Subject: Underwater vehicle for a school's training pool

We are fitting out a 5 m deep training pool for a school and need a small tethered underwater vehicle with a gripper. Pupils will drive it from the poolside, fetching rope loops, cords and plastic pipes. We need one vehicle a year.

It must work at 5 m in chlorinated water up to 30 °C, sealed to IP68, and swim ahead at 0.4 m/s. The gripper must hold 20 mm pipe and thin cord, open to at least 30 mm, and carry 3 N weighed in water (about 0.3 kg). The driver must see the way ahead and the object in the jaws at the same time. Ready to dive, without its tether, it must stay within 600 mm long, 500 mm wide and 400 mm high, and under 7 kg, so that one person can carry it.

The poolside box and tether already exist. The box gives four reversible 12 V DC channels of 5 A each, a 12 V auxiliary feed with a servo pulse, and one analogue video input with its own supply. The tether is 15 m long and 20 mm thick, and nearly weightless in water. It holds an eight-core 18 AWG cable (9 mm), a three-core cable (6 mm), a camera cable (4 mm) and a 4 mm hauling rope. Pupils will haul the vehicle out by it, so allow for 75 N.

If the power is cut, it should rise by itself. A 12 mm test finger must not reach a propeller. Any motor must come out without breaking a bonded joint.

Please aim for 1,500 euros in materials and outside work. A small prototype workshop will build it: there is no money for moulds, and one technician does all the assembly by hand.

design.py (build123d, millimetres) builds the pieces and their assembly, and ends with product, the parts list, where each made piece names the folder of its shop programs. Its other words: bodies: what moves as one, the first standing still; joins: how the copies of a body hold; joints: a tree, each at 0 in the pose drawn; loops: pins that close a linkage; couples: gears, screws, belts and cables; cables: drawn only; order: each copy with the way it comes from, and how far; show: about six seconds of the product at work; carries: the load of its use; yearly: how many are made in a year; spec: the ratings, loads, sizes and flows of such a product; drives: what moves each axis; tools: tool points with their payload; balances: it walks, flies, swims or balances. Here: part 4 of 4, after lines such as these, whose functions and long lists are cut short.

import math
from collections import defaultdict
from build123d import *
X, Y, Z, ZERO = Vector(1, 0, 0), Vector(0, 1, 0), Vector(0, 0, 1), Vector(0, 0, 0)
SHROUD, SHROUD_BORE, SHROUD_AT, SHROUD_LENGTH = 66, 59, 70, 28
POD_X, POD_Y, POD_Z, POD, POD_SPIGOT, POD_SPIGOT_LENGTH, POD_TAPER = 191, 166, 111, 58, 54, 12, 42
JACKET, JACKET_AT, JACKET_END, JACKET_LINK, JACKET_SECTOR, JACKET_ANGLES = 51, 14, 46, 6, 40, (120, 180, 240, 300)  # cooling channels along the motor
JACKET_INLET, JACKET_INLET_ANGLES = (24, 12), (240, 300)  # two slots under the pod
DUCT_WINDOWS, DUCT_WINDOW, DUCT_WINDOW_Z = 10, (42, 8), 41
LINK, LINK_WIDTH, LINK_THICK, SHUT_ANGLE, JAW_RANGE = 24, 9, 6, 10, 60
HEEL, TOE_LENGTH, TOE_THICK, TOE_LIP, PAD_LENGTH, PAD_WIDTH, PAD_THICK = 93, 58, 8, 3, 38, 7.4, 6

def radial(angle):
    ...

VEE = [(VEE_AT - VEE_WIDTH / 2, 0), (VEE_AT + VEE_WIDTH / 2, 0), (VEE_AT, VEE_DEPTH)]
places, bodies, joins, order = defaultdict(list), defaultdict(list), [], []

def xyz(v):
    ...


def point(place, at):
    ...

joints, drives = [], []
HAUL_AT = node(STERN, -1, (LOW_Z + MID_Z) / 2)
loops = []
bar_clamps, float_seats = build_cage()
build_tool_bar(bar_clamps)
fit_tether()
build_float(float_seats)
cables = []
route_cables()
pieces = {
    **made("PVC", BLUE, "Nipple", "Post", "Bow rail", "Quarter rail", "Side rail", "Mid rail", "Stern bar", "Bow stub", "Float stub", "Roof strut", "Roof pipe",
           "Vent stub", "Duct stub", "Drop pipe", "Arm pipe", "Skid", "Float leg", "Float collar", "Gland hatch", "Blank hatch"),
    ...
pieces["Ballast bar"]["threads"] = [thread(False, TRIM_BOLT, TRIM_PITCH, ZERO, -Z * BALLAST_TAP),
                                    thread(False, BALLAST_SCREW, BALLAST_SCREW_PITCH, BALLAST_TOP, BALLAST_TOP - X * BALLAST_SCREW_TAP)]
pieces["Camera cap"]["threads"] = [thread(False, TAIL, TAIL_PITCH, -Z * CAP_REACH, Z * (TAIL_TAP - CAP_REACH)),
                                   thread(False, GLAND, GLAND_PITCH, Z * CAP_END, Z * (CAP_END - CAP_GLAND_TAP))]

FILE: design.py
product = {
    "name": "Tethered pipe-frame ROV with gripper",
    "yearly": 1,
    "pieces": pieces,
    "bodies": {"frame": [], **bodies},
    "joins": joins,
    "joints": joints,
    "loops": loops,
    "couples": [{"follows": "follower", "drive": "jaw", "ratio": 1, "between": ["Follower crank-1", "Drive crank-1"]}],
    "drives": drives,
    "tools": [{"on": "Finger pad-1", "at": xyz(point(places["Finger pad"][0], ((VEE[1][0] + PAD_LENGTH) / 2, 0, PAD_THICK))), "payload_kg": 0.3}],
    "balances": True,
    "cables": cables,
    "order": order,
    "show": [
        {"move": {"port lift": -720, "starboard lift": 720}, "seconds": 1.2, "steady": True},
        {"move": {"port surge": -720, "starboard surge": 720, "jaw": JAW_RANGE}, "seconds": 1.6},
        {"move": {"jaw": 0}, "seconds": 1},
        {"move": {"port surge": -1440, "starboard surge": 0}, "seconds": 1, "steady": True},
        {"move": {"port lift": 360, "starboard lift": -360}, "seconds": 1.2, "steady": True},
    ],
    "carries": [{"on": ["Finger pad-1", "Finger pad-2"], "newtons": 3}],
    "spec": {
        "grams": 5700,
        "volts": 12,
        "ip": 68,
        "loads": [{"in": "Float leg-1", "bar": 0.5},
                  {"on": "Post-6", "newtons": 75, "way": [-0.7, 0.7, -0.2], "at": xyz(HAUL_AT)}],  # the flooded vehicle, hanging on its rope
        "flows": [{"of": "water", "bar": 0.03, "in": xyz(point(at, radial(270) * 26 + Z * DUCT_WINDOW_Z)), "out": xyz(point(at, radial(22.5) * 24 + Z * (SHROUD_AT + SHROUD_LENGTH - 5)))}
                  for at in places["Lift duct"] + places["Starboard lift duct"]]
        + [{"of": "water", "bar": 0.03, "in": xyz(point(at, radial(JACKET_INLET_ANGLES[0]) * 24 + Z * 27)), "out": xyz(point(at, radial(JACKET_ANGLES[1]) * 23.5 + Z * POD_TAPER))}
           for at in places["Port pod"]],
    },
}
